We run tote warehouses in which people and machines share the aisles, and our own workshop repairs the machines.
We need a wheeled humanoid robot that picks totes from racks and from the floor and carries them to conveyors.

1. Quantity: 100 a year.
2. It lifts and carries a 12 kg tote, 600 x 400 mm, with both hands. It grips the rim, which may be anywhere from 300 to 1,000 mm above the floor.
3. One outstretched arm lifts 5 kg.
4. It can set a tote down beside itself without turning its base.
5. Our existing hand tools must fit its wrists: ISO 9409-1-31.5-4-M5.
6. With its arms at its sides it passes a 700 mm opening. It is no taller than 1,900 mm and weighs no more than 250 kg.
7. It drives at 1.2 m/s or more on dry indoor floors, climbs 5 degree ramps and crosses 6 mm sills.
8. It works six hours on a charge. The supply is 48 V. It charges by plug, or at our docks, whose two contacts are 260 mm apart and 55 mm above the floor.
9. It detects people's legs ahead, and people behind it when it reverses. From full speed it stops within 1.2 m.
10. Stop buttons are in reach from behind and from both sides. Neither a stop nor a power failure may let the body sink or a tote drop.
11. Our technicians can change any drive, board or cover with hand tools.
12. The maker is a precision machine shop that assembles by hand. It can keep no more than eight moulds for covers.

**Design reasoning**

**A tote on the floor sets the reach**

The base reaches 381 mm ahead of its centre. A tote with its 400 mm side fore and aft therefore has its middle about 580 mm ahead, with its rim at 300 mm. The arms measure 660 mm from shoulder to tool flange, and the finger pads grip 79 mm further out: 739 mm in all.

With a rigid trunk and shoulders at 1,345 mm, the hands would need √(580² + 1,045²) = 1,195 mm. At that length 5 kg alone asks 59 N m of a shoulder. A lifting mast could lower the shoulders to 840 mm, but the reach would still be √(580² + 540²) = 792 mm. The shoulders must come down and forward.

So the column folds at ankle, knee and hip, with 300 mm between axes. At 85, 150 and 100 degrees the shoulders are 839 mm high and 213 mm ahead, and the rim is 652 mm away. A waist that turns 90 degrees each way sets the tote down at the side.

The fold is tight. At 150 degrees of knee, ankle and hip axes are 155 mm apart, and their barrels are 154 mm across. About 1 mm is left, so the last fraction of a degree depends on the castings and is tried on each robot; where they touch, the knee must stop short.

**The ankle must outlast the tipping point**

I estimate 73 kg above the ankle and 148 kg in the base. With a tote, the ankle carries 85 kg, or 834 N. The robot tips over its front castors, whose wheels trail to 245 mm ahead, at about 233 kg x 9.81 x 0.245 m = 560 N m, and a little later because the battery lies at the back.

Knee and hip have size 32 strain wave gears at 120:1, for 281 N m rated and 459 at peak. At the ankle, 459 would give way before the robot tips. The ankle therefore has a size 40 gear at 160:1 behind the same motor: 3.1 N m x 160 x 0.75 = 372 N m rated, and 647 at peak.

I expect picks to ask 210 to 240 N m of it. The rear castors lift at about 315 N m, so the controller must keep the standing load below that. This limit on the lean is the price of a short base.

The waist has no second bearing. Its crossed-roller bearing takes 258 N m of tilt. With 47 kg above, that allows a lever of 560 mm. The deepest pick asks 213 N m.

**A narrow base that keeps its wheels down**

Two 200 mm drive wheels stand at mid-length between four swivel castors. At a ramp's foot the castors straddle the dip, and wheels on a rigid axle would hang about 12 mm in the air. Each wheel therefore has a sprung swing arm with 12 mm of travel each way.

Its spring and the weight of arm, motor and wheel press each wheel down with 545 N. The arms' pivots lie 175 mm behind the axle and 80 mm above the floor, so braking presses the wheels down. Driving unloads them to 428 N, and at a friction of 0.6 both push with 514 N. A 5 degree ramp asks 199 N, or 10 N m a wheel of the 24 rated.

The frame is welded from S235. Its 20 mm floor plate puts mass low, and the pedestal's pad is ground and drilled after welding.

**Arms that work at their rating**

Each arm has seven axes. Outstretched with 5 kg, the shoulder carries 49 N x 0.739 m = 36 N m, plus about 28 for the arm itself. That is its rated 64 N m; the peak is 113. Larger gears would add mass at the shoulders, where the ankle pays for it, so there is no lasting margin yet.

With half a 12 kg tote in each hand held level, a wrist carries 59 N x 0.229 m = 13.5 N m before the hand's own weight, and its rating is 14. Totes are therefore carried with the hands 45 degrees down.

The arms' yokes are milled from 7075. Where the cable window and two screw holes weaken it, the shoulder yoke has 45 mm of width left and is 14 mm thick. The full 113 N m gives 77 MPa there, some 230 at a hole's edge; 7075-T6 yields near 500.

**One joint, eighteen times**

All driven joints of column, waist and arms share one layout, with six gear sizes and five motors: strain wave gear in front, frameless motor in the middle, then brake, encoders and driver board. The shaft is hollow, so cables stay near the axis and twist instead of bending.

Every one of these joints has a spring-applied brake. The ankle's 5 N m brake holds 800 N m through 160:1. The gripper has a brake too.

Eleven housings are T-shaped. A column housing milled from solid would start as a block of 154 x 156 x 174 mm, 11 kg of aluminium. I have them sand-cast in A356 and machine the seats, faces and holes. The straight housings are turned from 6061.

Each column joint has a ball bearing opposite its gear. It floats in its cheek, so the crossed-roller bearing alone locates the joint along its axis.

**Covers within eight moulds**

Chest, back and two skirt corners are injection moulded in PC-ABS, with drafted walls. Thigh covers and the tray under the deck are vacuum formed in ABS. That makes six moulds. Straight skirts and upper panels are folded from 1.5 mm steel. Small covers are sintered in PA12, which needs no tool.

**Power, cables and stopping**

A 48 V, 50 Ah battery lies at the rear, against the forward lean. The drives' bus runs up the right cheeks from joint to joint. The torso's supply runs up the left, through hollow bearing stubs. Each branch has its own fuse.

Scanners in both front corners look out at 198 mm. Six ultrasonic sensors watch the rear, its corners and the flanks. There is no rear scanner, so reversing is limited to 0.3 m/s. When a stop button is pressed, the drives ramp down, then the brakes shut while the motors still hold.

Gears, motors, brakes, bearings, grippers, wheels, castors, battery, sensors and controllers are bought.

**Building it, and getting back in**

Joints are built on the bench. The chassis gets its castors and swing arms, battery and electrics, then its drive wheels and panels. The pedestal, shank, thigh and hip follow, and the deck's halves slide in round the standing column. Torso, head and arms come next, and the torso shells last.

The pedestal's idler cheek comes off sideways while the column stands. The battery leaves to the rear, but there is no hatch: the rear halves of deck and tray, then rear panel, skirt and rail come off first. The shank's and waist's spigots are set in retaining compound to remove play, and stators are bonded. These need heat to part.

**Check against the brief**

Points 8 and 10 ask for changes that the model below does not have yet; without them it cannot be released.

1. 100 a year: the processes suit it, but the hours for 1,800 joints a year have to be worked out.
2. 12 kg tote: met with the hands 45 degrees down, at 11 N m of a wrist's 14, not as a lasting load with level hands. Rims at 300 and 1,000 mm are within reach, 652 and 675 mm away; loaded picks are to be tested.
3. 5 kg on one arm: met for a short lift with the load's centre at the finger pads, 64 N m of 113 at peak. Holding it takes the shoulder's whole rating on an estimated arm, so that is not shown: the arm has to be weighed, and lightened if it asks more. A load that reaches further out exceeds the rating. Motor temperature is to be tested.
4. Setting down at the side: met for shelves and conveyors, 90 degrees each way. Missed on the floor: with the trunk upright the shoulders sink only to about 890 mm, and a rim at 300 mm is then about 760 mm away. Are shelves and conveyors enough for you? The floor takes longer arms, and with them stronger shoulders.
5. Tool flange: met, four M5 on 31.5 mm.
6. Width 564 mm, height 1,704 mm over the aerial: met. Mass about 221 kg: met by estimate.
7. Speed: met, 1.5 m/s. Ramp: met. Sill: two front castors on a 6 mm edge need 0.71 of their load as thrust, so 514 N moves up to 724 N. With the drive wheels down to 428 N each, an even share is (2,286 - 856) / 2 = 715 N, which leaves nothing for a forward lean, so from a stand against the edge a tote held ahead can stop it. It must then back off and take the sill rolling: at 0.3 m/s its 233 kg bring 10.5 J, and lifting even all the castors' 1,430 N by 6 mm takes 8.6 J, with the wheels still pushing. To be tested with a tote. Starting against the edge takes larger castors, still to be sized.
8. Six hours: 2,400 Wh at a mean of 380 W gives 6.3 h, which leaves 5% for ageing and reserve. To be tested. Worn to 80%, the battery gives 5.1 h: missed. It must grow to at least 60 Ah, and room for that be found. Plug and dock contacts: met, 260 and 55 mm.
9. Stopping: 1.5² / (2 x 1.2) = 0.94 m of braking, which leaves 0.26 m, or 0.17 s, for reaction; to be tested. If it takes longer, the top speed must fall towards 1.2 m/s. Detection: met ahead if the scanners bought see legs beyond 1.2 m, behind only at 0.3 m/s, with sensors that reach 2.5 m.
10. Stop buttons: met from behind by the one behind the neck, about 280 mm in from either flank. It turns with the waist, so the side that the chest then faces is missed. Those on the rear corners are only 222 mm above the floor, so one must stoop. Each side needs one that stays at hand height however column and waist stand; their places have to be worked out. Holding on a stop: met for column and arms, whose brakes hold their joints' peak torque; the grip that the grippers' brakes keep is to be tested. Holding in a total power failure: missed, as nothing feeds the drives until the brakes have shut; how far they sag by then is to be tested. No sag is allowed, so both power boards need capacitors that feed the drives and their logic until then, but not the brake coils, which they would hold open; their size has to be worked out. The neck has no brakes, so the head may nod.
11. Hand tools: met for boards and covers. Missed inside the joints, where stators are bonded and wave generators and encoder rings pressed on, and for housings at the bonded spigots. Is it enough if such joints are changed whole, with the parts bonded to them, and repaired on a bench with press and heat?
12. Moulds: met, six.

design.py (build123d, millimetres) builds the pieces and their assembly, and ends with product, the parts list, where each made piece names the folder of its shop programs. Part 1 of 5:

FILE: design.py
"""Wheeled humanoid for warehouses: differential base, three-joint folding column, waist, two seven-axis arms, neck."""

import math
from bisect import bisect
from collections import defaultdict
from contextlib import contextmanager
from dataclasses import dataclass, replace
from functools import cache
from itertools import accumulate

from build123d import *

# The robot faces +y; its right hand is at +x; the column stands over the origin.

# ---------------------------------------------------------------- skeleton
HEIGHT = 1690
ANKLE_Z, LINK = 420, 300
KNEE_Z, HIP_Z = ANKLE_Z + LINK, ANKLE_Z + 2 * LINK
WAIST_Z = 1126
SHOULDER_X, SHOULDER_Z = 220, 1345
UPPER_ARM = 260
FOREARM = 250
ELBOW_Z = SHOULDER_Z - UPPER_ARM
NOD_Y, NOD_Z = 0, 1515

# ---------------------------------------------------------------- fits and threads
EASY, SLIP, CLOSE, SNUG, PRESS, BOND = 0.12, 0.04, 0.01, 0.01, 0.02, 0.05  # on the diameter; a bearing's inner ring is snug (k5, on the stubs k6), and its outer ring slides in an H6 seat
LEAD_IN = 0.5
PITCH = {3: 0.5, 4: 0.7, 5: 0.8, 6: 1, 8: 1.25, 10: 1.5}
CLEARANCE = {3: 3.4, 4: 4.5, 5: 5.5, 6: 6.6, 8: 9, 10: 11}
CAP_HEAD = {3: 5.5, 4: 7, 5: 8.5, 6: 10, 8: 13, 10: 16}  # ISO 4762
SUNK_HEAD = 2.24  # ISO 10642, times the thread
KEY = {3: 2.5, 4: 3, 5: 4, 6: 5, 8: 6, 10: 8}
PILOT_HOLE = 2.2  # for 2.9 tapping screws


# ---------------------------------------------------------------- the six joint sizes
@dataclass(frozen=True)
class Size:
    """One size of joint. Its output face is z = 0, and depths run back from there."""
    n: int  # size of the strain wave gear
    ratio: int
    gear: float  # diameter of its flange
    bolts: float  # circle of the screws that hold it
    bolt: tuple  # thread, length, count
    race: float  # outside of the crossed-roller bearing
    hub: float  # its inner ring, which pilots the next link
    out: float  # circle of the output screws
    out_bolt: tuple  # thread, count
    nose: float  # depth to the flange
    flange: float
    spline: float
    pilot: float
    stator: tuple  # outside, bore, length
    bearing: tuple  # name, bore, outside, width
    tube: tuple  # cable tube: outside, bore
    room: float  # bore behind the motor
    brake: tuple  # length, N m, thread and length of its screws
    board: tuple  # name, diameter, circle of its posts, bore
    torque: tuple  # rated and peak at the output, N m
    watts: int
    grams: tuple  # gear, motor, brake
    rear_bolts: float  # circle of the screws that hold end plate and brake
    tilt: int  # lasting tilting moment that the output bearing is bought for, N m
    coil: int  # watts of the brake's coil at 24 V
    shares: "Size" = None  # the size whose motor, shaft, brake, encoders and cable tube it takes

    core = property(lambda s: s.shares or s)
    seat = property(lambda s: s.nose + s.flange + s.spline)  # where the gear sits on the housing
    washer = property(lambda s: s.seat + 3.5)  # floor of the front bearing's seat
    front_bearing = property(lambda s: s.washer + WASHER_ROOM)
    motor = property(lambda s: s.front_bearing + s.bearing[3])
    wall = property(lambda s: s.motor - 0.5)  # rear face of the wall round that seat
    motor_end = property(lambda s: s.motor + s.stator[2])
    shoulder = property(lambda s: s.motor_end + 2.5)  # where the end plate sits, and the rear bearing in it
    plate_end = property(lambda s: s.shoulder + s.bearing[3])
    brake_end = property(lambda s: s.plate_end + s.brake[0])
    board_face = property(lambda s: s.brake_end + POST)
    board_back = property(lambda s: s.board_face + BOARD_T)
    mesh = property(lambda s: round(s.n * 2.54))  # pitch diameter of the teeth
    drive_end = property(lambda s: s.bearing[1] - 1)  # shaft under wave generator and brake hub
    journal = property(lambda s: s.bearing[1] + SNUG)
    rotor_seat = property(lambda s: s.bearing[1] + 3)
    tube_head = property(lambda s: s.tube[0] + 1 + PRESS + SNUG)
    shaft_bore = property(lambda s: s.tube[0] + 0.5)
    bush_seat = property(lambda s: s.tube[0] + 1)
    lead_r = property(lambda s: min(s.stator[0] / 2 - 3, s.board[1] / 2 - 3))  # where the motor's leads leave
    stator_seat = property(lambda s: s.stator[0] + BOND)
    inner_abutment = property(lambda s: s.bearing[1] + 2.5)  # shoulders touch one ring of a bearing only
    outer_abutment = property(lambda s: s.bearing[2] - 3)
    disc = property(lambda s: s.bearing[2] + 10)  # of the brake


FRONT, RECESS = 3, 2  # a housing begins behind the output face; a link's recess takes the hub
WINDING, FLAT, POST, BOARD_T = 1.5, 0.5, 8, 1.6
CAP_POST = 20  # under a joint's cap, over the plugs and the loops of their wires
NOTCH_W, NOTCH_DEPTH = 10, 7
WASHER_ROOM, WASHER_H = 1, 1.4  # the wave washer ahead of the rotor's floating bearing
WASHER_T = {24: 0.25, 26: 0.25, 32: 0.25, 37: 0.4, 52: 0.6}  # its strip, by the bearing's outside
DISC_DEPTH, DISC_T, DISC_GAP = 2, 1.5, 0.2  # the brake's disc: behind its mounting face, thickness, air on each side when released
RING_GAP, RING_SET = 0.5, 1  # round the encoder rings; the room in which a gauge sets them
TUBE_BUSH_L, INNER_SEAL_W = 6, 3
OUTPUT_PINS = {3: (8, 4), 4: (10, 4), 5: (10, 4), 8: (16, 7)}  # the dowel that clocks a link is as thick as its screws: length, and how far it stands out
TAP_LEAD = 2  # thread past a screw's end
REAR_SCREWS = 30  # angle of the first of three
SMALL_BOARD, LARGE_BOARD = ("Arm driver board", 62, 54, 9), ("Column driver board", 96, 84, 20)
LEAD_WINDOW = {SMALL_BOARD: (10, 19, 3.5), LARGE_BOARD: (15, 22, 3.5)}  # in the end plate; it passes the motor's plug
SIZE_14 = Size(14, 100, 64, 57, (3, 16, 6), 50, 42, 34, (3, 6), 13, 4, 7, 48, (50, 30, 11), ("6802", 15, 24, 5), (10, 7.5), 64, (9, 0.3, 3, 20), SMALL_BOARD, (14, 30), 70, (330, 90, 100), 57, 41, 5)
SIZE_17 = Size(17, 120, 74, 66, (4, 20, 6), 58, 48, 39, (4, 6), 14, 4, 9, 56, (58, 36, 14), ("6803", 17, 26, 5), (12, 9.5), 74, (10, 0.6, 3, 20), SMALL_BOARD, (46, 70), 150, (490, 160, 160), 66, 64, 6)
SIZE_20 = Size(20, 120, 84, 76, (4, 20, 6), 68, 57, 46, (5, 6), 16, 5, 9, 64, (69, 43, 15), ("6804", 20, 32, 7), (14, 11.5), 84, (11, 1, 3, 25), SMALL_BOARD, (64, 113), 250, (700, 240, 240), 76, 91, 8)
# The waist has no second bearing, so its gear is the kind with a large crossed-roller bearing, 85 on the rollers; the loaded upper body asks 213 N m of it in the deepest pick.
SIZE_25 = Size(25, 100, 116, 106, (5, 25, 8), 96, 82, 70, (5, 8), 19, 6, 12, 80, (85, 54, 18), ("6805", 25, 37, 7), (20, 17), 104, (13, 2, 4, 30), LARGE_BOARD, (108, 157), 400, (1750, 430, 480), 94, 258, 11)
SIZE_32 = Size(32, 120, 138, 124, (6, 35, 8), 112, 94, 76, (8, 8), 24, 8, 15, 106, (115, 76, 28), ("6808", 40, 52, 7), (29, 25), 133, (15, 5, 4, 30), LARGE_BOARD, (281, 459), 750, (3100, 1100, 1000), 124, 313, 18)
SIZES = (SIZE_14, SIZE_17, SIZE_20, SIZE_25, SIZE_32)  # each with a motor of its own
# The ankle has the knee's motor behind a size 40 gear at 160:1, which is sold for 451 N m on average and 647 at peak. That motor gives 3.1 N m at 16 A and 5.4 at 28 A,
# and the gear passes on three quarters; 45 degrees a second are 1200 rpm.
SIZE_40 = replace(SIZE_32, n=40, ratio=160, gear=144, bolts=132, bolt=(6, 40, 12), race=120, nose=20, spline=19, pilot=114, torque=(372, 647), grams=(4000, *SIZE_32.grams[1:]), tilt=450, shares=SIZE_32)


@dataclass(frozen=True)
class Tee:
    """A cast housing: a barrel round a joint, with a branch along +y that takes the link before it."""
    size: Size
    barrel: float
    rear: float  # depth of its rear face
    centre: float  # depth of the branch's axis
    branch: tuple  # diameter at the barrel's axis and at the shoulder
    neck: float  # length to the shoulder
    tip: float  # length to the spigot's end; the same as neck on a socket
    fit: float  # diameter of spigot or socket
    bore: float
    floor: float
    screw: tuple  # thread, length, count, distance from the barrel's axis
    port: tuple  # cable way: diameter, depth of its axis


LEDGE, SUMP = 8, 2  # a socket's floor is machined only on its ledge
COLUMN_TEE = Tee(SIZE_32, 154, 159, 81, (148, 148), 97, 97, 136, 136, 79, (6, 12, 8, 88), (44, 122))
ANKLE_TEE = replace(COLUMN_TEE, size=SIZE_40, branch=(138, COLUMN_TEE.branch[1]))  # the branch narrows into the barrel, to clear the hip when the knee is folded
HIP_TEE = Tee(SIZE_32, 154, 159, 81, (148, 112), 105, 105, 102, 102, 79, (5, 12, 6, 92), (48, 107))
SHOULDER_TEE = Tee(SIZE_20, 94, 90, 44, (80, 80), 73, 73, 72, 72, 50, (4, 10, 6, 58), (20, 69))
ELBOW_TEE = Tee(SIZE_17, 86, 85, 44, (80, 80), 50, 64, 75, 63, 45, (3, 8, 6, 57), (20, 65))
WRIST_TEE = Tee(SIZE_14, 74, 77, 39, (70, 70), 40, 52, 65, 55, 39, (3, 8, 4, 46), (18, 57))


@dataclass(frozen=True)
class Yoke:
    """An angle piece on a joint's output: a plate, and a foot at -y that carries the next joint."""
    hub: float
    out: float
    out_bolt: tuple
    radius: float  # of the plate's round end
    top: float  # the plate's outer face
    waist: float  # its width at the foot
    centre: float  # depth of the next link's axis
    foot: float  # diameter
    near: float
    far: float
    root: float = 0  # radius between plate and foot
    groove: float = 0  # depth of the wires' groove in the foot, where the barrel passes close to it

    way = property(lambda k: max(k.out - 16, 12))  # the cable's hole in the plate


SHOULDER_YOKE = Yoke(SIZE_20.hub, SIZE_20.out, SIZE_20.out_bolt, 42, 12, 60, SHOULDER_TEE.centre, 80, 60, 72, 2)
ELBOW_YOKE = Yoke(SIZE_17.hub, SIZE_17.out, SIZE_17.out_bolt, 38, 9, 56, ELBOW_TEE.centre, 78, 99, 108, 2)
WRIST_YOKE = Yoke(SIZE_14.hub, SIZE_14.out, SIZE_14.out_bolt, 32, 5, 42, WRIST_TEE.centre, 70, 43, 58, groove=3)
HAND_YOKE = Yoke(SIZE_14.hub, SIZE_14.out, SIZE_14.out_bolt, 32, 5, 42, WRIST_TEE.centre, 62, 43, 52, groove=3)
WINDOW = (15, 10)  # for the wires, in a yoke's plate
GUARD, GUARD_WALL = (18, 4, 20), 1  # over the wires' groove: width, height, length
SERVO_D, SERVO_L, SERVO_HUB, SERVO_OUT, SERVO_BOLTS = 54, 44, 32, 24, 44
SERVO_BUS_X, SERVO_LEADS = 6.2, 11  # the bus meets the first servo so far beside its axis, and the second on this circle
NECK_YOKE = Yoke(SERVO_HUB, SERVO_OUT, (3, 6), 24, 5, 32, 24, 44, 55, 64)
LID_GAP, LID_RISE, LID_WALL, LID_EDGE, LID_SCREW_X = 5, 9, 2, 16, 13
TWIST_DROP = SHOULDER_YOKE.far - RECESS  # shoulder to the output face of the arm's twist joint
FOREARM_START = ELBOW_YOKE.far - RECESS
WRIST_OFFSET = WRIST_YOKE.far + WRIST_TEE.neck
ARM_D, FOREARM_D = 80, (78, 70)
DUST_RING, DUST_SCREWS = (3.2, 9.8), (12, 7.3)  # in the upper arm's mouth: depths of its faces; its screws' count and depth
PITCH_FACE_X = SHOULDER_X - SHOULDER_TEE.neck + 1  # output face of the shoulder's pitch joint
HUB_FLOOR, HUB_WALL = 8, 6
TOOL_CIRCLE, TOOL_RECESS, TOOL_PIN = 31.5, 20, 5  # ISO 9409-1-31.5-4-M5
GRIPPER = (104, 58, 46)
JAW_X, JAW_STROKE, JAW, PINION_D = 34, 20, (28, 12, 8), 6
GRIP = int(math.degrees(2 * JAW_STROKE / PINION_D))  # the pinion's turn that shuts the jaws
FINGER_L, FINGER_W, FINGER_T, PAD = 46, 22, 7, (20, 30, 2)

# ---------------------------------------------------------------- column
SHANK_D = 150
BAND_W, BAND_T, BAND_WRAP = 16, 2, 359.5
CHEEK_X, CHEEK_T, CHEEK_STEP = 79, 22, 12
CHEEK_R, THIGH_WAIST = 77, 68  # outline of the covers
CHEEK_INSET, CHEEK_TOP_INSET = 4.5, 11
CHANNEL_W, CHANNEL_DEPTH = {True: 13, False: 20}, 11  # cable way in the drive cheeks and in the idler cheeks
ARM_WIRE, COLUMN_WIRE, NECK_WIRE = 2.4, 3.4, 1.4  # single PTFE wires of 2, 4 and 0.5 mm2
PHASE_WIRE = {SMALL_BOARD: 1.5, LARGE_BOARD: 1.9}  # one wire of 0.75 mm2 a phase, or two of 1.3 mm2 (16 AWG), each in a contact of its own
BUS_SIGNAL, SIGNAL, STOP_LINE = 2.4, 4, 3  # cables
COLUMN_BUS = TRUNK = 7  # over two wires and their signal cable
LANES = {True: [(COLUMN_BUS, 0)], False: [(TRUNK, -4.6), (SIGNAL, 2.1), (STOP_LINE, 6.8)]}  # in each channel: cable, and how far ahead of the middle
GRIP_L, GRIP_SQUEEZE = 8, 1  # rubber blocks that hold them there
THIGH_GRIP, PEDESTAL_GRIP = 0, -96  # far from the axes, so that a long free length takes each joint's twist
COVER_WALL, COVER_EDGE, COVER_DRAFT = 2.4, 5, 3
FOLD_RELIEF = 1.5  # off the round end of a pedestal cover, to clear the thigh's when the knee is folded
IDLER = ("6812", 60, 78, 10)
IDLER_SEAT, IDLER_LIP = 12.5, 74  # depth of its seat in the cheek, and bore of the lip behind its outer ring
STUB_FLANGE, STUB_CIRCLE, STUB_RECESS, STUB_BORE = 148.5, 140, 8, 50
BAR_Y, BAR_Z, BAR, BAR_SCREWS = 40, 12, (40, 68), (-18, 18)  # the cross bar, from the thigh's middle
FOOT, FOOT_T = 220, 20
FOOT_BOLTS = [(x, y) for x in (-90, -30, 30, 90) for y in (-97, 97)]
FOOT_DOWELS = [(-60, -97), (60, 97)]
FOOT_CABLES, FOOT_HOLE = [(-93, 0), (93, 0)], 22
CHEEK_BOLTS = (-56, -28, 28, 56)
LUGS = (216, 15)  # of the pedestal's idler cheek: length over both, height
PLINTH = ((262, 284), (222, 200), 26)  # at the deck, at its top, height
PLINTH_SCREWS, PLINTH_LIP = (60, 126), 1

# ---------------------------------------------------------------- base
BASE_W, BASE_L, CORNER = 546, 744, (104, 74)
SHEET, BEND_R = 1.5, 1.5
EDGE_BREAK = 0.25  # on cut edges that a hand meets
SKIRT = [(0, 184), (0, 160), (9, 142), (9, 82), (-14, 34.5), (-38, 34.5)]  # outer face: stand-out, height
END_SKIRT, SIDE_SKIRT, SEAM = 326, 260, 1
SKIRT_SCREW = -31  # stand-out of the screws under the floor
END_SCREWS, SIDE_SCREWS = (-110, 0, 110), (-115, 115)
CORNER_SCREWS = [(242, 150), (242, 282), (176, 329)]
CORNER_WALL = 3
DRAFT = math.tan(math.radians(1.5))  # of the moulded shells
SHUT_OFF = math.tan(math.radians(4.5))  # of their edges along which cavity and core shut on each other
INSIDE_R = 1.5  # between their walls
BUMPER, BUMPER_T = (-14, -26), 8
SLOT_Y, SLOT_Z = 45, (184, 222)  # the scanners look out between these heights, ahead of this line
SHELF_T, SCREEN_T, SCREEN_H = 3, 2, 44
SHELF_POST, SHELF_POSTS, SHELF_HOLE = 75, [(-8, 48), (14, -22)], 7.5  # on the castors' bridges
SKIRT_RAIL, SKIRT_RAIL_T = [(236, SLOT_Y), (236, -125), (154, -190), (154, -343)], 8  # its inner edge
STRIP_LEADS_Y, STRIP_NOTCH = -162, (10, 6)  # where the light strips' leads go in
SCREEN = [(268, 52), (238, 78), (168, 215)]
SCANNER_AT, SCANNER_D, SCAN_Z = (212, 285), 62, 198
FLOOR_Z, FLOOR_T, FLOOR_INSET = 36, 20, -20
FLOOR_TOP = FLOOR_Z + FLOOR_T
WALL_X, WALL_T, WALL_Y, CROSS_Y = 125, 10, (-130, 160), (-68, 138)
PAD_Z, PAD_T, PAD_OVER = 252.5, 19.5, 10
WALL_HOLE, WALL_HOLES = 36, [(x, z) for x in (-92, 92) for z in (34, 140)]  # for cables, over the floor plate
HAND_HOLE, HAND_HOLE_Z = (150, 84, 30), 116  # in the rear cross wall, to plug in the wheel motors
PAD_TOP = PAD_Z + PAD_T
CARRIER_T, CARRIER_INSET = 5, -6
CARRIER_TOP = PAD_TOP + CARRIER_T
LIFTING_EYES = [(x, y) for x in (-128, 128) for y in (-115, 140)]  # threads for M10 eye bolts, under the deck
CARRIER_SCREWS = [(x, y) for x in (-122, 122) for y in (-90, 110)]
TAB, TAB_SCREW = 24, -16  # tabs of the upper skirts on the carrier
DECK_POST, TOP_WALL, TOP_SLOPE, DECK_T = 30, 3.6, 26, 3
DECK_Z = CARRIER_TOP + DECK_POST + TOP_WALL
DECK = [(158, -351), (252, -284), (252, 150), (220, 302), (152, 351)]
DECK_SCREWS = [(145, 315), (222, 30)]  # in each quarter
DECK_SEAM = 0.6  # deck and top cover come off in halves
STOP_Z, LIGHT_Z, LIGHT = 222, 162, (20, 5, 165)  # light strip: height, thickness, run along the side
PANEL_Z, SONARS, SOCKET_X, PORT_X, PORT = 227, (-42, 42), -145, -122, (16, 30)
FLANK_SONAR_Y = -245  # an ultrasonic sensor in each flank, where the scanners' shadow is wider than a leg
BESIDE_STOP = 34  # on each rear corner, a button lies inboard of the stop button and an ultrasonic sensor outboard
FLANK_BUTTONS = (-25, 10)  # mode and brake release, on the right flank
CONTACT_X, CONTACT_Z, CONTACT = 130, 55, (42, 9)
WHEEL_D, WHEEL_W, WHEEL_X = 200, 50, 180
AXLE_Z = WHEEL_D / 2
# The wheels carry half of the robot and travel 12 mm each way, which keeps them down at the foot and the crest of a 5 degree ramp. At a friction of 0.6
# they push with 510 N, which takes the castors over a 7 mm sill from rest. The swing arms lead, from a low pivot far behind the axle, so braking presses the wheels down.
ARM_X, ARM_T, ARM_HALF = 137, 30, 29
PIVOT_Y, PIVOT_Z, PIVOT_R, SPRING_Y = -175, 80, 22, -85
WALL_HEEL = (PIVOT_Y - 20, 48)  # the side walls run out to the pivots: end, height there
SLEEVE_D, SLEEVE_HEAD, BUSH_D, TRAVEL_HOLE, TRAVEL_STOP = 25, 42, 30, 29, 16
GEARBOX_D, GEARBOX_FLANGE, GEARBOX_BOLTS, WHEEL_BOLTS, WHEEL_FACE_X = 80, 108, 94, 44, 202
WHEEL_MOTOR_D, GEARBOX_SLOT = 60, (100, 5)  # slot in the side wall: width, and how far its round end lies over the axle
SPRING_WIRE, SPRING_D, SPRING_COILS, SPRING_FITTED, SPRING_FREE, SPRING_SEAT = 4.8, 32, 8, 64, 91, 2  # 905 N, which loads a wheel with 545 N, and with 435 N in a dip of 12 mm
CASTOR_AT, CASTOR_H, CASTOR_WHEEL, CASTOR_TRAIL, CASTOR_ROOM = (172, 265), 98, (65, 28), 20, 114
CASTOR_PLATE, CASTOR_BOLTS = (76, 90), (56, 70)
BRIDGE = (130, 50, 8, 76)  # channel: width, height, wall, length
BATTERY, BATTERY_Y, RAIL = (232, 250, 186), -200, (20, 240, 5)
SADDLE = (20, 22, 2)  # stick-on cable saddle: foot, height, wall
SADDLES = [(-170, 100, 0), (-170, -40, 0), (-170, -180, 0), (-100, -280, 90), (100, -280, 90), (158, -200, 0), (158, -100, 0)]  # under the deck carrier: x, y, turn
POWER_BOARD, POWER_POSTS = (100, 70), (90, 60)
POWER_IN, POWER_CAN = [(6, 24), (-6, 24), (-18, 27)], (-33, 20)  # its sockets: 48 V, return and signals
POWER_OUTS = [[(x - 6, -16), (x + 6, -16), (x, -27)] for x in (-30, 0, 30)]

# ---------------------------------------------------------------- torso and head
FRAME_X, FRAME_T, FRAME_D = 100, 10, 124
WAIST_D, WAIST_FLANGE, WAIST_BOLTS = 124, (144, 12, 10), 135  # flange: diameter, depth of its front, thickness
WAIST_TAIL = (112, 52)  # round the motor, between the webs: diameter, and the depth at which it begins
WAIST_PLATE_Z = WAIST_Z + WAIST_FLANGE[1] + WAIST_FLANGE[2]
FRAME_Z = (WAIST_PLATE_Z + FRAME_T, 1398)
NECK_PLATE_T, NECK_PLATE_D = 8, FRAME_D - 12
NECK_PLATE_RELIEF = 1  # at each end, to the shoulder's flange
NECK_Z = FRAME_Z[1] + NECK_PLATE_T
PITCH_D, PITCH_FLANGE, PITCH_BOLTS = 94, (118, PITCH_FACE_X - FRAME_X - FRAME_T - 8, 8), 106
FRAME_SCREWS_Y, FRAME_PINS_Y, FRAME_PIN = (-45, 45), (-28, 28), (4, 10)
WEB_HOLE_AT, NECK_HOLE = (78, 1262), 20  # for cables
WEB_T, WEB_Z, WEB_SCREWS_Z = 3, (1195, 1365), (1208, 1310)
LOW_SHELL_SCREW, TOP_SHELL_SCREW = (FRAME_X + FRAME_T / 2, FRAME_D / 2, 1180), (95, NECK_PLATE_D / 2, NECK_Z - NECK_PLATE_T / 2)  # in the edges of sides and neck plate
COMPUTER, COMPUTER_Z, TORSO_BOARD_Z = (110, 110, 44), 1296, 1280
SHELL_WALL = 3
# height, half width, back, front, fullness
TORSO = [(1125, 129, -80, 86, 4.5), (1200, 131, -84, 106, 4.5), (1250, 133, -87, 121, 4.2), (1295, 137, -88, 128, 4), (1340, 143, -88, 126, 4), (1375, 143, -86, 116, 4), (1430, 136, -82, 102, 4)]
TORSO_EDGE = 26
ARM_HOLE = PITCH_D + 3
RIM_RUN = 28  # over this length the lower rim rises to the seam, so that the mould shuts on a slope
BACK_PANEL = [(1170, 56, -80), (1250, 60, -94), (1325, 64, -103), (1385, 60, -98), (1402, 56, -80)]  # height, half width, depth
BACK_BEVEL = 24
NOTCH = (58, 41, 35)  # under the back: half widths, height
NECK_STOP, POD_D, POD_L = (-90, 1408), 38, 30
COLLAR, COLLAR_SCREW_X = (176, 118, 5), 68
NECK = [(88, 1435), (92, 1455), (100, 1475), (105, 1487)]  # diameter, height
HEAD_WALL = 2.5
HEAD = [(1490, 68, -62, 98, 2.6), (1512, 75, -70, 100, 2.6), (1540, 81, -83, 103, 2.7), (1580, 85, -94, 106, 2.7), (1612, 89, -100, 112, 2.7), (1632, 91, -101, 120, 2.6), (HEIGHT, 88, -98, 112, 2.4)]
CROWN = 50
CHIN = (130, 1514)  # the jaw's edge rises in front, so that the bowed head clears the collar
JAW_BOTTOM = [(-110, 1512), (-40, 1510), (60, 1500), CHIN]  # seen from the side
JAW_TOP = [(-110, 1535), (-62, 1535), (-42, 1566), (30, 1566), (74, 1524), (130, 1515)]
VISOR_TOP = [(30, 1612), (130, 1620)]
EAR_Z, EAR_D, EAR_X = 1588, 48, (88, 100)
EAR_SCREWS_Y, JAW_SCREWS, HEAD_BEAM, JAW_BEAM = (-9, 9), [(-20, 1551), (20, 1551)], 78, 66
CAMERA, CAMERA_AT = (90, 25, 25), (58, 1600)
CAMERA_HOOD = [(84, 84, 18), (114, 124, 31)]  # the opening through which it looks: y, width, height
SPINE_T, HEAD_SEAM = 10, 0.6
AERIAL_AT, AERIAL = (80, -8, 1652), (14, 52)


# ================================================================ sketches and features
UP, DOWN = (Align.CENTER, Align.CENTER, Align.MIN), (Align.CENTER, Align.CENTER, Align.MAX)
FLIP = Rot(180, 0, 0)
X, Y, Z = Vector(1, 0, 0), Vector(0, 1, 0), Vector(0, 0, 1)
SIDES = (-1, 1)


def frame(origin, z, y=None):
    """A place whose z axis, and y axis if given, point the ways named."""
    z = Vector(z)
    return Plane(origin, z_dir=z).location if y is None else Plane(origin, x_dir=Vector(y).cross(z), z_dir=z).location


def circle_of(d, count, z=0.0, first=0.0):
    return [Rot(0, 0, first + 360 * k / count) * Pos(d / 2, 0, z) for k in range(count)]


def spokes(d, count, z, first=0.0):
    """Places round a cylinder that look outward."""
    return [place * Rot(0, 90, 0) for place in circle_of(d, count, z, first)]


def flipped(places):
    return [place * FLIP for place in places]


def spots(points, z=0.0):
    return [Pos(x, y, z) for x, y in points]


def corners(width, length):
    return [(a * width / 2, b * length / 2) for a in SIDES for b in SIDES]


def outline(points, plane=Plane.XY):
    with BuildSketch(plane) as sketch:
        Polygon(*points, align=None)
    return sketch.sketch


def half_section(*points):
    """The sketch of a turned piece, from (diameter, z) or (diameter, z, chamfer)."""
    spot = [Vector(p[0] / 2, p[1]) for p in points]
    rim = []
    for k, p in enumerate(points):
        beside = (spot[k - 1], spot[(k + 1) % len(spot)])
        rim += [spot[k] + (other - spot[k]).normalized() * p[2] for other in beside] if len(p) > 2 else [spot[k]]
    return outline([(p.X, p.Y) for p in rim], Plane.XZ)


def ring_section(inside, outside, z0, z1):
    return half_section((inside, z0), (outside, z0), (outside, z1), (inside, z1))


def holes(places, *steps):
    """Cuts a stepped hole along -z of each place; steps are (diameter, depth) from the mouth inward."""
    rim = [(0, 0, -steps[0][1]), *((d / 2, 0, -depth) for d, depth in steps), (0, 0, -steps[-1][1])]
    tool = Solid.revolve(Face(Wire.make_polygon(rim)), 360, Axis.Z)
    with Locations(*places):
        add(tool, mode=Mode.SUBTRACT)


def drill(places, d, depth, above=0.0):
    holes(places, (d, -above), (d, depth))


def tap(places, m, depth):
    """A blind thread, drilled three pitches deeper."""
    core = m - PITCH[m]
    holes(places, (m, 0), (m, depth), (core, depth), (core, depth + 3 * PITCH[m]))


def counterbore(places, m, depth, sunk, above=0.0):
    head = CAP_HEAD[m] + 1
    holes(places, (head, -above), (head, sunk), (CLEARANCE[m], sunk), (CLEARANCE[m], depth))


def countersink(places, m, depth, above=0.5):
    head = SUNK_HEAD * m
    holes(places, (head + 2 * above, -above), (CLEARANCE[m], (head - CLEARANCE[m]) / 2), (CLEARANCE[m], depth))


def seat(places, d, depth):
    """A bored recess with its lead-in."""
    holes(places, (d + 2 * LEAD_IN, 0), (d, LEAD_IN), (d, depth))


def octagon(stand_out=0.0):
    """The base's plan, so much outside the upper skirt: the right half, from the rear."""
    slant = math.atan2(CORNER[1], CORNER[0])
    w, l = BASE_W / 2 + stand_out, BASE_L / 2 + stand_out
    x = BASE_W / 2 - CORNER[0] + stand_out * math.tan(slant / 2)
    y = BASE_L / 2 - CORNER[1] + stand_out * math.tan(math.pi / 4 - slant / 2)
    return [(x, -l), (w, -y), (w, y), (x, l)]


def both_halves(points):
    return [*points, *((-x, y) for x, y in reversed(points))]


def plan(stand_out, z=0.0, radius=0.0):
    with BuildSketch(Plane.XY.offset(z)) as sketch:
        Polygon(*both_halves(octagon(stand_out)), align=None)
        if radius:
            fillet(sketch.vertices(), radius)
    return sketch.sketch


def shifted(points, by):
    """A polyline moved to its left."""
    spot = [Vector(p) for p in points]
    left = [Z.cross((b - a).normalized()) for a, b in zip(spot, spot[1:])]
    mitres = [left[0], *((a + b) / (1 + a.dot(b)) for a, b in zip(left, left[1:])), left[-1]]
    return [((p + m * by).X, (p + m * by).Y) for p, m in zip(spot, mitres)]


def folded(points, t=SHEET, radius=BEND_R, plane=Plane.XY):
    """The section of a folded sheet that lies to the left of a polyline."""
    with BuildSketch(plane) as sketch:
        with BuildLine():
            FilletPolyline(*shifted(points, t / 2), radius=radius + t / 2)
        trace(line_width=t)
    return sketch.sketch


# ---------------------------------------------------------------- sculpted shells
def loft_section(z, half, back, front, n, side, fall):
    """A superellipse at height z. Side 1 or -1 gives only its front or back half, drafted for a mould and closed by a line; it sinks by `fall` a mm of depth."""
    edges, mid, count = [], -side * (2 if half < 0 else 1), 24 if side else 12
    half = abs(half)
    leaning = lambda x, y: Vector(x * (1 - side * y * DRAFT / half), y, z - side * y * fall)
    for depth in (front - mid, back - mid):
        turns = [k * math.pi / 400 for k in range(401)]
        fine = [Vector(half * math.copysign(abs(math.cos(t)) ** (2 / n), math.cos(t)), mid + depth * (abs(math.sin(t)) ** (2 / n) if 0 < k < 400 else 0)) for k, t in enumerate(turns)]
        run = [0, *accumulate((b - a).length for a, b in zip(fine, fine[1:]))]
        found = [(bisect(run, s := run[-1] * k / count) - 1, s) for k in range(1, count)]
        points = [fine[0], *(fine[i] + (fine[i + 1] - fine[i]) * ((s - run[i]) / (run[i + 1] - run[i])) for i, s in found), fine[-1]]
        ways = [(leaning(way * half, 1) - leaning(way * half, 0)) * math.copysign(run[-1] / count, way * depth) for way in (1, -1)]
        edges.append(Edge.make_spline([leaning(p.X, p.Y) for p in points], ways, parameters=list(range(count + 1)), scale=False))
    return Wire([edges[side < 0], Edge.make_line(leaning(-half, mid), leaning(half, mid))] if side else edges)


def evened(rows, count=36):
    """Rows at even steps, on curves that pass through the given ones and never overshoot them."""
    steps = [math.hypot(b[0] - a[0], max(abs(v - u) for u, v in zip(a[1:4], b[1:4]))) for a, b in zip(rows, rows[1:])]
    rates = [[(v - u) / h for u, v in zip(a, b)] for a, b, h in zip(rows, rows[1:], steps)]
    slopes = [rates[0], *([2 * p * q / (p + q) if p * q > 0 else 0 for p, q in zip(a, b)] for a, b in zip(rates, rates[1:])), rates[-1]]
    out = []
    for i in range(count):
        s, k = i * sum(steps) / (count - 1), 0
        while k < len(steps) - 1 and s > steps[k]:
            s, k = s - steps[k], k + 1
        t, h = s / steps[k], steps[k]
        out.append([(1 + 2 * t) * (1 - t) ** 2 * a + t * (1 - t) ** 2 * h * p + t * t * (3 - 2 * t) * b + t * t * (t - 1) * h * q for a, b, p, q in zip(rows[k], rows[k + 1], slopes[k], slopes[k + 1])])
    return out


def sculpted(rows, top, dome, wall=0.0, side=0):
    """A smooth body through rows (z, half width, back, front, fullness), closed over its last `top` mm by a dome or by a flat with a round edge.
    With a wall it is the room inside, which runs on past the open bottom. A half runs on a little past the middle."""
    if wall:
        near = [(rows[max(k - 1, 0)], rows[min(k + 1, len(rows) - 1)]) for k in range(len(rows))]
        rows = [(r[0], *(r[i] - math.copysign(wall, r[i]) * math.hypot(1, (b[i] - a[i]) / (b[0] - a[0])) for i in (1, 2, 3)), r[4]) for r, (a, b) in zip(rows, near)]
        rows = [(rows[0][0] - 1, *rows[0][1:]), *rows[1:-1], (rows[-1][0] - wall, *rows[-1][1:])]
    z, *sizes, n = rows[-1]
    depth = top - wall
    cap = [(z - depth * (1 - math.sqrt(1 - f * f)), *(v * f if dome else v - math.copysign(depth * (1 - f), v) for v in sizes), n) for f in (1, 0.99, 0.97, 0.93, 0.87, 0.8, 0.7, 0.6, 0.5, 0.4, 0.3, 0.2, 0.12)]
    fall = lambda level: DRAFT * (level - rows[0][0]) / (z - rows[0][0])
    return Solid.make_loft([loft_section(r[0], -r[1] if wall else r[1], *r[2:], side, fall(r[0])) for r in evened([*rows[:-1], *cap])])


# ================================================================ standard parts
def socket_key(across, z, depth):
    with BuildSketch(Plane.XY.offset(z - depth)) as sketch:
        RegularPolygon(across / 2, 6, major_radius=False)
    return sketch.sketch


@cache
def make_cap_screw(m, length):
    with BuildPart() as screw:
        revolve(half_section((0, -length), (m, -length, m / 10), (m, 0), (CAP_HEAD[m], 0), (CAP_HEAD[m], m, m / 10), (0, m)), Axis.Z)
        extrude(socket_key(KEY[m], m, m / 2), m / 2, mode=Mode.SUBTRACT)
    return screw.part


@cache
def make_countersunk_screw(m, length):
    with BuildPart() as screw:
        revolve(half_section((0, -length), (m, -length, m / 10), (m, -(SUNK_HEAD - 1) * m / 2), (SUNK_HEAD * m, 0), (0, 0)), Axis.Z)
        extrude(socket_key(0.65 * m, 0, 0.4 * m), 0.4 * m, mode=Mode.SUBTRACT)
    return screw.part


@cache
def make_button_screw(m, length):
    head, high = 1.9 * m, 0.55 * m
    with BuildPart() as screw:
        revolve(half_section((0, -length), (m, -length, m / 10), (m, 0), (head, 0), (head, 0.15 * high), (0.8 * head, 0.6 * high), (0.45 * head, high), (0, high)), Axis.Z)
        extrude(socket_key(0.65 * m, high, 0.35 * m), 0.35 * m, mode=Mode.SUBTRACT)
    return screw.part


@cache
def make_tapping_screw(d, length):
    with BuildPart() as screw:
        revolve(half_section((0, -length), (0.6, -length), (d, 0.8 * d - length), (d, 0), (5.5, 0), (5.5, 1.4), (3.6, 2.4), (0, 2.4)), Axis.Z)
        with Locations(Pos(0, 0, 2.4), Pos(0, 0, 2.4) * Rot(0, 0, 90)):
            Box(2.8, 0.7, 1.2, align=DOWN, mode=Mode.SUBTRACT)
    return screw.part


def stud_length(m):
    return m + 2


@cache
def make_standoff(m, length):
    """Hexagon standoff, male at the foot and female at the top."""
    with BuildPart() as post:
        extrude(socket_key(CAP_HEAD[m], length, length), length)
        Cylinder(m / 2, stud_length(m), align=DOWN)
        drill([Pos(0, 0, length)], m, 2 * m)
    return post.part


@cache
def make_dowel(d, length):
    with BuildPart() as pin:
        revolve(half_section((0, 0), (d, 0, d / 10), (d, length, d / 10), (0, length)), Axis.Z)
    return pin.part


@cache
def make_cable_bush(hole, length):
    """A nylon bush with a flange, pressed into a plate's hole."""
    with BuildPart() as bush:
        revolve(half_section((hole - 2, 1, 0.3), (hole + 2, 1), (hole + 2, 0), (hole + 2 * PRESS, 0), (hole + 2 * PRESS, -length, 0.3), (hole - 2, -length, 0.3)), Axis.Z)
    return bush.part


def lead_window(board, inset, z=0.0):
    width, length, radius = LEAD_WINDOW[board]
    with BuildSketch(Plane.XY.offset(z)) as sketch:
        RectangleRounded(width - 2 * inset, length - 2 * inset, radius - inset)
    return sketch.sketch


@cache
def make_lead_sleeve(board, length):
    """A ring of silicone tube that lines an end plate's window."""
    with BuildPart() as sleeve:
        extrude(lead_window(board, -0.1), -length)
        extrude(lead_window(board, 1), -length, mode=Mode.SUBTRACT)
    return sleeve.part


@cache
def make_wire_grommet():
    """Stretched over the plugs and pushed into an arm board's bore, it grips the bus so that no twist reaches them."""
    bore, grip = SMALL_BOARD[3] + 0.2, 2.2 * ARM_WIRE
    with BuildPart() as grommet:
        revolve(half_section((grip, 3, 0.5), (bore + 2, 3, 0.5), (bore + 2, 0), (bore, 0), (bore, -BOARD_T - 0.4, 0.3), (grip, -BOARD_T - 0.4, 0.5)), Axis.Z)
    return grommet.part


@cache
def make_wave_washer(outside):
    """Drawn 0.4 higher than the room in which it sits."""
    strip = WASHER_T[outside]
    wave = [((k / 4 - 0.5) * outside, (WASHER_H - strip) * (k % 2)) for k in range(5)]
    with BuildPart() as washer:
        with BuildSketch(Plane.XZ):
            with BuildLine():
                under, over = (Spline(*((x, z + up) for x, z in wave), tangents=((1, 0), (1, 0))) for up in (0, strip))
                add([under, over])
                for end in (0, 1):
                    Line(under @ end, over @ end)
            make_face()
        extrude(amount=outside, both=True)
        revolve(ring_section(outside - 5, outside - 0.4, -1, 2 * WASHER_H), Axis.Z, mode=Mode.INTERSECT)
    return washer.part


@cache
def make_cable_saddle():
    """It hangs from z = 0; the cables run along y."""
    foot, high, wall = SADDLE
    with BuildPart() as saddle:
        Box(foot, foot, wall, align=DOWN)
        Box(foot, 2 * wall, high, align=DOWN)
        with Locations((0, 0, -wall)):
            Box(foot - 2 * wall, foot, high - 2 * wall, align=DOWN, mode=Mode.SUBTRACT)
    return saddle.part


@cache
def make_bearing_ring(bearing, outer):
    _, bore, outside, width = bearing
    parting = bore + 0.32 * (outside - bore)
    race = lambda gap: [(parting + gap, 0), (parting + gap, 0.3 * width), (parting + gap + 0.4 * width, 0.5 * width), (parting + gap, 0.7 * width), (parting + gap, width)]
    with BuildPart() as ring:
        if outer:
            revolve(half_section(*race(0.1), (outside, width, 0.3), (outside, 0, 0.3)), Axis.Z)
        else:
            revolve(half_section(*race(0), (bore, width), (bore, 0)), Axis.Z)
    return ring.part


# ================================================================ inside a joint
def gear_screws(s, z):
    return circle_of(s.bolts, s.bolt[2], z)


def output_screws(s, z):
    """The cable runs between two of them, toward -y and +y."""
    count = s.out_bolt[1]
    return circle_of(s.out, count, z, 90 + 180 / count)


def output_pin(s, z):
    """Between two of the screws, off the cable's way."""
    return circle_of(s.out, 1, z, 90 if s.out_bolt[1] == 6 else 0)


def pin_hole(s):
    return s.out_bolt[0] + SLIP


def rear_screws(s, z):
    return flipped(circle_of(s.rear_bolts, 3, z, REAR_SCREWS))


def board_posts(s, z):
    return flipped(circle_of(s.board[2], 3, z))


def roller_race(s, gap):
    """The V in which the crossed rollers run."""
    middle, half = -(s.nose + 4) / 2, min(s.race - s.hub, s.nose) / 4
    return [(s.hub + gap, middle + half), (s.hub + gap + 2 * half, middle), (s.hub + gap, middle - half)]


@cache
def make_output_ring(s):
    """Inner ring of the crossed-roller bearing, with the output flange."""
    m = s.out_bolt[0]
    with BuildPart() as ring:
        revolve(half_section((s.tube[0] + 1, 0), (s.hub - SLIP, 0, LEAD_IN), *roller_race(s, -SLIP), (s.hub - SLIP, 1 - s.nose), (s.tube[0] + 0.4, 1 - s.nose), (s.tube[0] + 0.4, -8), (s.tube[0] + 1, -8)), Axis.Z)
        drill(output_screws(s, 0), m, s.nose - 3)
        drill(output_pin(s, 0), m, OUTPUT_PINS[m][0] - OUTPUT_PINS[m][1])
    return ring.part


@cache
def make_bearing_flange(s):
    """Outer ring of the crossed-roller bearing."""
    back = -s.nose - s.flange
    bore = [(s.mesh + 2, back), (s.mesh + 2, 2 - s.nose), (s.hub + 0.06, 2 - s.nose)] if s.mesh > s.hub else [(s.hub + 0.06, back)]  # round the flexspline
    with BuildPart() as ring:
        revolve(half_section((s.hub + 4, -FRONT), (s.race, -FRONT), (s.race, -s.nose), (s.gear, -s.nose), (s.gear, back), *bore, *reversed(roller_race(s, 0.06)), (s.hub + 0.06, -FRONT - 2), (s.hub + 4, -FRONT - 2)), Axis.Z)
        drill(gear_screws(s, -s.nose), CLEARANCE[s.bolt[0]], s.flange)
    return ring.part


@cache
def make_lip_seal(s):
    with BuildPart() as seal:
        revolve(half_section((s.hub + 4, -FRONT), (s.hub + 4, -FRONT - 2), (s.hub + 2, -FRONT - 2), (s.hub - SLIP, -FRONT - 1), (s.hub + 1, -FRONT)), Axis.Z)
    return seal.part


@cache
def make_circular_spline(s):
    front = -s.nose - s.flange
    with BuildPart() as ring:
        revolve(half_section((s.mesh, front), (s.gear, front), (s.gear, -s.seat), (s.pilot - CLOSE, -s.seat), (s.pilot - CLOSE, -s.seat - 2, 0.3), (s.mesh, -s.seat - 2)), Axis.Z)
        drill(gear_screws(s, front), CLEARANCE[s.bolt[0]], s.spline)
    return ring.part


@cache
def make_flexspline(s):
    with BuildPart() as cup:
        revolve(half_section((s.tube[0] + 2, 1 - s.nose), (s.mesh - 0.4, 1 - s.nose), (s.mesh - 0.4, -s.seat), (s.mesh - 2, -s.seat), (s.mesh - 2, -s.nose - 0.5), (s.tube[0] + 2, -s.nose - 0.5)), Axis.Z)
    return cup.part


def flatted(s, d, z):
    """The section of the shaft's ends, with their flat."""
    with BuildSketch(Plane.XY.offset(z)) as sketch:
        Circle(d / 2)
        with Locations((s.drive_end - FLAT, 0)):
            Rectangle(s.drive_end, s.drive_end, mode=Mode.SUBTRACT)
    return sketch.sketch


def shaft_front(s):
    return s.seat - s.spline + 1


def journal_end(s):
    """Just inside the rear bearing, so that the brake's hub meets the ring and not the shaft."""
    return s.plate_end - 0.3


@cache
def make_wave_generator(s):
    hub = s.drive_end + 5
    with BuildPart() as plug:
        revolve(half_section((0, -shaft_front(s)), (s.mesh - 2.2, -shaft_front(s)), (s.mesh - 2.2, -s.seat), (hub, -s.seat), (hub, -s.seat - 2), (0, -s.seat - 2)), Axis.Z)
        extrude(flatted(s, s.drive_end - PRESS, 0), -s.motor, mode=Mode.SUBTRACT)
        revolve(ring_section(hub, hub + 4, -shaft_front(s), INNER_SEAL_W - shaft_front(s)), Axis.Z)
    return plug.part


@cache
def make_inner_seal(s):
    """In the wave generator; its lip runs on the cable tube, and keeps the gear's grease out of the hollow shaft."""
    outside, a, b = s.drive_end + 5, -shaft_front(s), INNER_SEAL_W - shaft_front(s)
    with BuildPart() as seal:
        revolve(half_section((outside, a), (outside, b), (s.tube[0] + 2, b), (s.tube[0], b - 1), (s.drive_end + 0.5, a)), Axis.Z)
    return seal.part


@cache
def make_stator(s):
    outside, bore, _ = s.stator
    a, b = -s.motor, -s.motor_end
    with BuildPart() as stator:
        revolve(half_section((bore + 2, a), (outside - 4, a), (outside - 4, a - WINDING), (outside, a - WINDING), (outside, b + WINDING), (outside - 4, b + WINDING),
                             (outside - 4, b), (bore + 2, b), (bore + 2, b + WINDING), (bore, b + WINDING), (bore, a - WINDING), (bore + 2, a - WINDING)), Axis.Z)
    return stator.part


@cache
def make_rotor(s):
    with BuildPart() as rotor:
        revolve(ring_section(s.rotor_seat + BOND, s.stator[1] - 1, WINDING - s.motor_end, -s.motor - WINDING), Axis.Z)
    return rotor.part


@cache
def make_rotor_shaft(s):
    """Hollow; from the front: wave generator, floating bearing, collar, rotor, locating bearing, brake hub and encoder ring."""
    d, bore, end = s.journal, s.shaft_bore, -s.brake_end - 3
    front, collar = -shaft_front(s), s.rotor_seat + 3
    with BuildPart() as shaft:
        revolve(half_section((bore, front), (s.drive_end, front, 0.3), (s.drive_end, -s.seat - 2), (d, -s.seat - 2, 0.3), (d, -s.motor), (s.inner_abutment, -s.motor), (s.inner_abutment, -s.motor - 0.5),
                             (collar, -s.motor - 0.5), (collar, -s.motor - WINDING), (s.rotor_seat, -s.motor - WINDING), (s.rotor_seat, -s.shoulder, 0.3), (d, -s.shoulder),
                             (d, -journal_end(s), 0.3), (s.drive_end, -journal_end(s)), (s.drive_end, end, 0.3),
                             (s.bush_seat, end), (s.bush_seat, end + TUBE_BUSH_L), (bore, end + TUBE_BUSH_L + 0.5)), Axis.Z)
        for z, align in ((-s.seat - 2, UP), (-journal_end(s), DOWN)):
            with Locations((s.drive_end - FLAT, 0, z)):
                Box(s.drive_end, s.drive_end, s.brake_end, align=align, mode=Mode.SUBTRACT)
    return shaft.part


@cache
def make_end_plate(s):
    """Piloted in the stator's seat. Its bearing locates the rotor both ways: the outer ring is shut in between this plate's lip and the brake's flange."""
    outside, width = s.bearing[2:]
    front, pilot = -s.motor_end - 0.5, s.stator_seat - CLOSE
    with BuildPart() as plate:
        revolve(half_section((s.outer_abutment, front), (pilot, front, LEAD_IN), (pilot, -s.shoulder), (s.room - 0.5, -s.shoulder), (s.room - 0.5, -s.plate_end, 0.3),
                             (outside, -s.plate_end, 0.3), (outside, -s.shoulder), (s.outer_abutment, -s.shoulder)), Axis.Z)
        drill(rear_screws(s, -s.plate_end), CLEARANCE[s.brake[2]], width)
        extrude(Pos(-s.lead_r, 0) * lead_window(s.board, 0), -s.plate_end, mode=Mode.SUBTRACT)
    return plate.part


@cache
def make_brake(s):
    """Flange, armature, springs and magnet of the brake, with notches for the leads."""
    bore, a = s.outer_abutment, -s.plate_end
    front, back = a - DISC_DEPTH + DISC_GAP, a - DISC_DEPTH - DISC_T - DISC_GAP
    with BuildPart() as brake:
        revolve(half_section((bore, a), (s.room - 1, a), (s.room - 1, -s.brake_end), (bore, -s.brake_end), (bore, back), (s.disc + 1, back), (s.disc + 1, front), (bore, front)), Axis.Z)
        drill(rear_screws(s, -s.brake_end), CLEARANCE[s.brake[2]], s.brake[0])
        drill(board_posts(s, -s.brake_end), 3, 6)
        for angle in (90, 180):
            with Locations(Rot(0, 0, angle) * Pos(s.lead_r - 3, 0, a)):
                Box(s.room, NOTCH_W, s.brake[0], align=(Align.MIN, Align.CENTER, Align.MAX), mode=Mode.SUBTRACT)
    return brake.part


def hub_square(s, z, play=0.0):
    """The section of the brake's hub: a square with turned corners."""
    with BuildSketch(Plane.XY.offset(z)) as sketch:
        Circle((s.drive_end + 6 + play) / 2)
        Rectangle(s.drive_end + 3.5 + play, s.drive_end + 3.5 + play, mode=Mode.INTERSECT)
    return sketch.sketch


@cache
def make_brake_hub(s):
    """Pressed on to the shaft's flat until it clamps the locating bearing's inner ring against the shoulder. Its bore is ground to JS6:
    the lightest such fit still holds over twice the wave generator's thrust."""
    nose = -s.plate_end - 0.5
    with BuildPart() as hub:
        revolve(ring_section(0, s.inner_abutment, nose, -s.plate_end), Axis.Z)
        extrude(hub_square(s, nose), RING_SET - RING_GAP - s.brake_end - nose)
        extrude(flatted(s, s.drive_end - PRESS, 0), -s.board_face, mode=Mode.SUBTRACT)
    return hub.part


@cache
def make_brake_disc(s):
    """It floats on the hub's square, 1.5 mm forward and further back, so that it finds its own place between flange and armature."""
    front = -s.plate_end - DISC_DEPTH
    with BuildPart() as disc:
        revolve(ring_section(0, s.disc, front - DISC_T, front), Axis.Z)
        extrude(hub_square(s, front, SLIP), -DISC_T, mode=Mode.SUBTRACT)
    return disc.part

# A board has two upright sockets for the bus, one by its notch and one for the wires from its bore. Each is three contacts: a bullet socket for 48 V,
# a bullet pin for the return, and a keyed four-way socket for the safe rail, CAN and the logic rail. Their plugs, 3 to 7 mm across in the arms, pass every cable tube one after the other.
BUS_SOCKETS = {SMALL_BOARD: ([(8, -13), (14, -13), (-0.5, -11)], [(13, 19), (18, 14), (16, 8)]), LARGE_BOARD: ([(12, -24), (21, -24), (-10.5, -25)], [(14, 24), (23, 24), (25.5, 15)])}
MOTOR_PLUG = {SMALL_BOARD: (11, 17.3, 6), LARGE_BOARD: (46, 5, 4.2)}  # where the leads leave it: radius, height, spacing; the small one stands, the large one lies
THERMISTOR_AT = {SMALL_BOARD: (-18, 16), LARGE_BOARD: (-34, 24)}
PLUG_H, SMALL_PLUG_H = 12, 7
PEGS = {SMALL_BOARD: (1.27, -9, 9), LARGE_BOARD: (3, -28.4, 6.3)}  # of the motor's socket: diameter, x, and y each way
TRACKS, TRACK_W = {SMALL_BOARD: (19, 34), LARGE_BOARD: (34, 57.5)}, 6.5  # mean diameters of the output's and the motor's nonius tracks, whose 1.5 mm poles don't reach each other's sensor


@cache
def make_motor_encoder_ring(s):
    """Both rings have steel hubs with no shoulder behind them. They are pressed on by a stepped gauge until that meets the board's three posts,
    which sets their gap to the sensors to 0.5 +-0.1 whatever the lengths before them add up to; they are drawn off to change brake or gear."""
    track, a = TRACKS[s.board][1], -s.brake_end
    with BuildPart() as ring:
        revolve(half_section((s.drive_end - PRESS, a - RING_GAP), (track + TRACK_W, a - RING_GAP), (track + TRACK_W, a - 5.7), (track - TRACK_W, a - 5.7), (track - TRACK_W, a - 3), (s.drive_end - PRESS, a - 3)), Axis.Z)
    return ring.part


@cache
def make_output_encoder_ring(s):
    with BuildPart() as ring:
        revolve(ring_section(s.tube[0] - 0.5 - PRESS, TRACKS[s.board][0] + TRACK_W, -s.brake_end - 5.7, -s.brake_end - 3.5), Axis.Z)
    return ring.part


@cache
def make_cable_tube(s):
    """Turns with the output, keeps the cable off the motor shaft and carries the output's encoder ring."""
    outside, bore = s.tube
    step, end = RING_SET - s.brake_end - 3.5, -s.brake_end - 6
    with BuildPart() as tube:
        revolve(half_section((bore, -0.2, 0.3), (s.tube_head, -0.2), (s.tube_head, -8, 0.3), (outside, -8), (outside, step), (outside - 0.5, step), (outside - 0.5, end, 0.3), (bore, end)), Axis.Z)
    return tube.part


@cache
def make_tube_bush(s):
    """A thin plain bearing in the rotor shaft's end, which carries the free end of the cable tube."""
    end = -s.brake_end - 3
    with BuildPart() as bush:
        revolve(ring_section(s.tube[0] + EASY, s.bush_seat + 2 * PRESS, end, end + TUBE_BUSH_L), Axis.Z)
    return bush.part


def driver_outline(board):
    _, d, posts, bore = board
    with BuildSketch() as sketch:
        Circle(d / 2)
        for angle in (180, 270):
            with Locations(Rot(0, 0, angle) * Pos(d / 2, 0)):
                RectangleRounded(2 * NOTCH_DEPTH, NOTCH_W, 2, mode=Mode.SUBTRACT)
        Circle(bore / 2, mode=Mode.SUBTRACT)
        with PolarLocations(posts / 2, 3):
            Circle(1.6, mode=Mode.SUBTRACT)
        peg, x, y = PEGS[board]
        with Locations((x, -y), (x, y)):
            Circle(peg / 2, mode=Mode.SUBTRACT)
    return sketch.sketch


@cache
def make_driver_board(board):
    """Its top side looks away from the motor; the notches pass the bus cable and the motor's leads."""
    with BuildPart() as card:
        extrude(driver_outline(board), BOARD_T)
    return card.part


# ================================================================ housings
def joint_room(s, rear):
    """Cuts all that a housing has for its joint, from the front to the depth of its rear face."""
    outside, cavity = s.bearing[2], -s.wall
    revolve(half_section((0, 0), (s.gear + 1.5, 0), (s.gear + 1.5, -FRONT), (s.gear + 0.5, -FRONT - LEAD_IN), (s.gear + 0.5, -s.seat), (s.pilot, -s.seat, LEAD_IN), (s.pilot, -s.seat - 2.5),
                         (s.outer_abutment, -s.seat - 2.5), (s.outer_abutment, -s.washer), (outside, -s.washer), (outside, cavity, LEAD_IN), (s.stator[0] - 3, cavity),
                         (s.stator[0] - 3, -s.motor - WINDING), (s.stator_seat, -s.motor - WINDING), (s.stator_seat, -s.shoulder, LEAD_IN), (s.room, -s.shoulder), (s.room, -rear), (0, -rear)), Axis.Z, mode=Mode.SUBTRACT)
    tap(gear_screws(s, -s.seat), s.bolt[0], s.bolt[1] - s.flange - s.spline + TAP_LEAD)
    tap(rear_screws(s, -s.shoulder), s.brake[2], s.brake[3] - s.brake[0] - s.bearing[3] + TAP_LEAD)


def along_branch(t, y=0.0):
    """A place on the branch's axis, looking out of it."""
    return frame((0, y, -t.centre), Y, Z)


def branch_screws(t, d):
    """Round the branch, clear of the side on which the next link's plate passes."""
    count, distance = t.screw[2:]
    return [along_branch(t) * place for place in spokes(d, count, distance, 90 + 180 / count)]


def head_circle(t):
    """The diameter on which the heads of the branch's screws lie, a little under the skin."""
    return t.branch[1] - 0.8


def stub_screws(z):
    return flipped(circle_of(STUB_CIRCLE, 6, z))


def tee_skin(t):
    """The barrel and its branch, as cast."""
    with BuildPart() as skin:
        revolve(ring_section(0, t.barrel, -t.rear, -FRONT), Axis.Z)
        taper = [(t.branch[1], t.barrel / 2)] if t.branch[0] != t.branch[1] else []
        with Locations(along_branch(t) * Rot(0, 0, 90)):
            add(Solid.revolve(half_section((0, 0), (t.branch[0], 0), *taper, (t.branch[1], t.neck), (0, t.neck)).face(), 360, Axis.Z))
    return skin.part


@cache
def make_tee_housing(t):
    s, m = t.size, t.screw[0]
    with BuildPart() as housing:
        add(tee_skin(t))
        if t.tip > t.neck:
            with Locations(along_branch(t, t.neck)):
                Cylinder((t.fit - SLIP) / 2, t.tip - t.neck, align=UP)
            chamfer(housing.edges().filter_by(GeomType.CIRCLE).sort_by(Axis.Y)[-1], LEAD_IN)
        joint_room(s, t.rear)
        seat([along_branch(t, t.tip)], t.bore, t.tip - t.floor)
        drill([frame((0, t.floor, -t.port[1]), Y)], t.port[0], t.floor - s.room / 2 + 5)
        if t.tip > t.neck:
            drill(branch_screws(t, t.fit), m, (t.fit - t.bore) / 2 + 1, 1)
        else:
            drill([along_branch(t, t.floor)], t.bore - 2 * LEDGE, SUMP)
            countersink(branch_screws(t, head_circle(t)), m, (t.branch[1] - t.fit) / 2 + 1)
        if s.core is SIZE_32:
            seat([Pos(0, 0, -t.rear) * FLIP], STUB_FLANGE, STUB_RECESS)
            tap(stub_screws(STUB_RECESS - t.rear), 4, 10)
    return housing.part


def limb_screws(t, d, rear):
    """Round a limb's far end, into the spigot of the next housing."""
    count = t.screw[2]
    return spokes(d - 0.4, count, t.screw[3] - t.neck - rear, 90 + 180 / count)


UPPER_ARM_REAR = UPPER_ARM - TWIST_DROP - ELBOW_TEE.neck
FOREARM_REAR = FOREARM - FOREARM_START - WRIST_TEE.neck


@cache
def make_limb_housing(s, t, front_d, rear_d, rear):
    """Upper arm or forearm: the tube is the housing of its twist joint."""
    socket = t.tip - t.neck + 1
    with BuildPart() as tube:
        taper = [(rear_d, socket - rear)] if front_d != rear_d else []
        revolve(half_section((0, -FRONT), (front_d, -FRONT, LEAD_IN), *taper, (rear_d, -rear, LEAD_IN), (0, -rear)), Axis.Z)
        joint_room(s, rear)
        seat([Pos(0, 0, -rear) * FLIP], t.fit, socket)
        countersink(limb_screws(t, rear_d, rear), t.screw[0], 4)
    return tube.part


def dust_screws(d):
    count, depth = DUST_SCREWS
    return spokes(d, count, -depth, 180 / count)


@cache
def make_upper_arm():
    with BuildPart() as tube:
        add(make_limb_housing(SIZE_17, ELBOW_TEE, ARM_D, ARM_D, UPPER_ARM_REAR))
        countersink(dust_screws(ARM_D - 0.4), 3, 4)
    return tube.part


@cache
def make_dust_ring():
    """Closes the upper arm's mouth round the gear's bearing."""
    inside, outside, (a, b) = SIZE_17.race + 1, SIZE_17.gear + 0.5 - EASY, DUST_RING
    with BuildPart() as ring:
        revolve(half_section((inside, -a, 0.3), (outside, -a, 0.3), (outside, -b, 0.3), (inside, -b, 0.3)), Axis.Z)
        drill(dust_screws(outside), 3, (outside - inside) / 2 + 0.5, 1)
    return ring.part


def make_forearm():
    return make_limb_housing(SIZE_14, WRIST_TEE, *FOREARM_D, FOREARM_REAR)


@cache
def make_flanged_housing(s, d, flange, circle, hole, rear, tail=None):
    """For the joints that stand in the torso's frame."""
    outside, front, thick = flange
    end = [(d - EASY, -tail[1], 1), (tail[0], -tail[1]), (tail[0], -rear, 1)] if tail else [(d - EASY, -rear, 1)]
    with BuildPart() as housing:
        revolve(half_section((0, -FRONT), (d, -FRONT, LEAD_IN), (d, -front), (outside, -front, LEAD_IN), (outside, -front - thick, LEAD_IN), (d - EASY, -front - thick), *end, (0, -rear)), Axis.Z)
        joint_room(s, rear)
        drill(circle_of(circle, 6, -front), hole, thick)
    return housing.part


def make_waist_housing():
    """It ends at the brake, which leaves the motor's plug free."""
    return make_flanged_housing(SIZE_25, WAIST_D, WAIST_FLANGE, WAIST_BOLTS, 5, SIZE_25.plate_end + 4, WAIST_TAIL)


def make_shoulder_pitch_housing():
    return make_flanged_housing(SIZE_20, PITCH_D, PITCH_FLANGE, PITCH_BOLTS, CLEARANCE[5], SIZE_20.brake_end)


@cache
def make_hub(s, t, face):
    """Goes on a joint's output, and into the socket of a housing whose axis is `face` away."""
    rim, bore = face - t.floor, t.fit - 2 * HUB_WALL - 2 * (t.screw[0] - 4)
    count = t.screw[2]
    with BuildPart() as hub:
        revolve(half_section((s.hub, -RECESS, LEAD_IN), (t.fit - SLIP, -RECESS, LEAD_IN), (t.fit - SLIP, rim, LEAD_IN), (bore, rim), (bore, HUB_FLOOR), (s.out - 16, HUB_FLOOR, 1), (s.out - 16, 0), (s.hub, 0)), Axis.Z)
        drill(output_screws(s, HUB_FLOOR), CLEARANCE[s.out_bolt[0]], HUB_FLOOR)
        drill(output_pin(s, HUB_FLOOR), pin_hole(s), HUB_FLOOR)
        drill(spokes(t.fit, count, face - t.screw[3], 90 + 180 / count), t.screw[0], (t.fit - bore) / 2 + 0.5, 1)
    return hub.part


def make_shoulder_hub():
    return make_hub(SIZE_20, SHOULDER_TEE, SHOULDER_X - PITCH_FACE_X)


def make_waist_hub():
    return make_hub(SIZE_25, HIP_TEE, WAIST_Z - HIP_Z)


def cap_height(t):
    return t.size.board_back + CAP_POST + 5.4
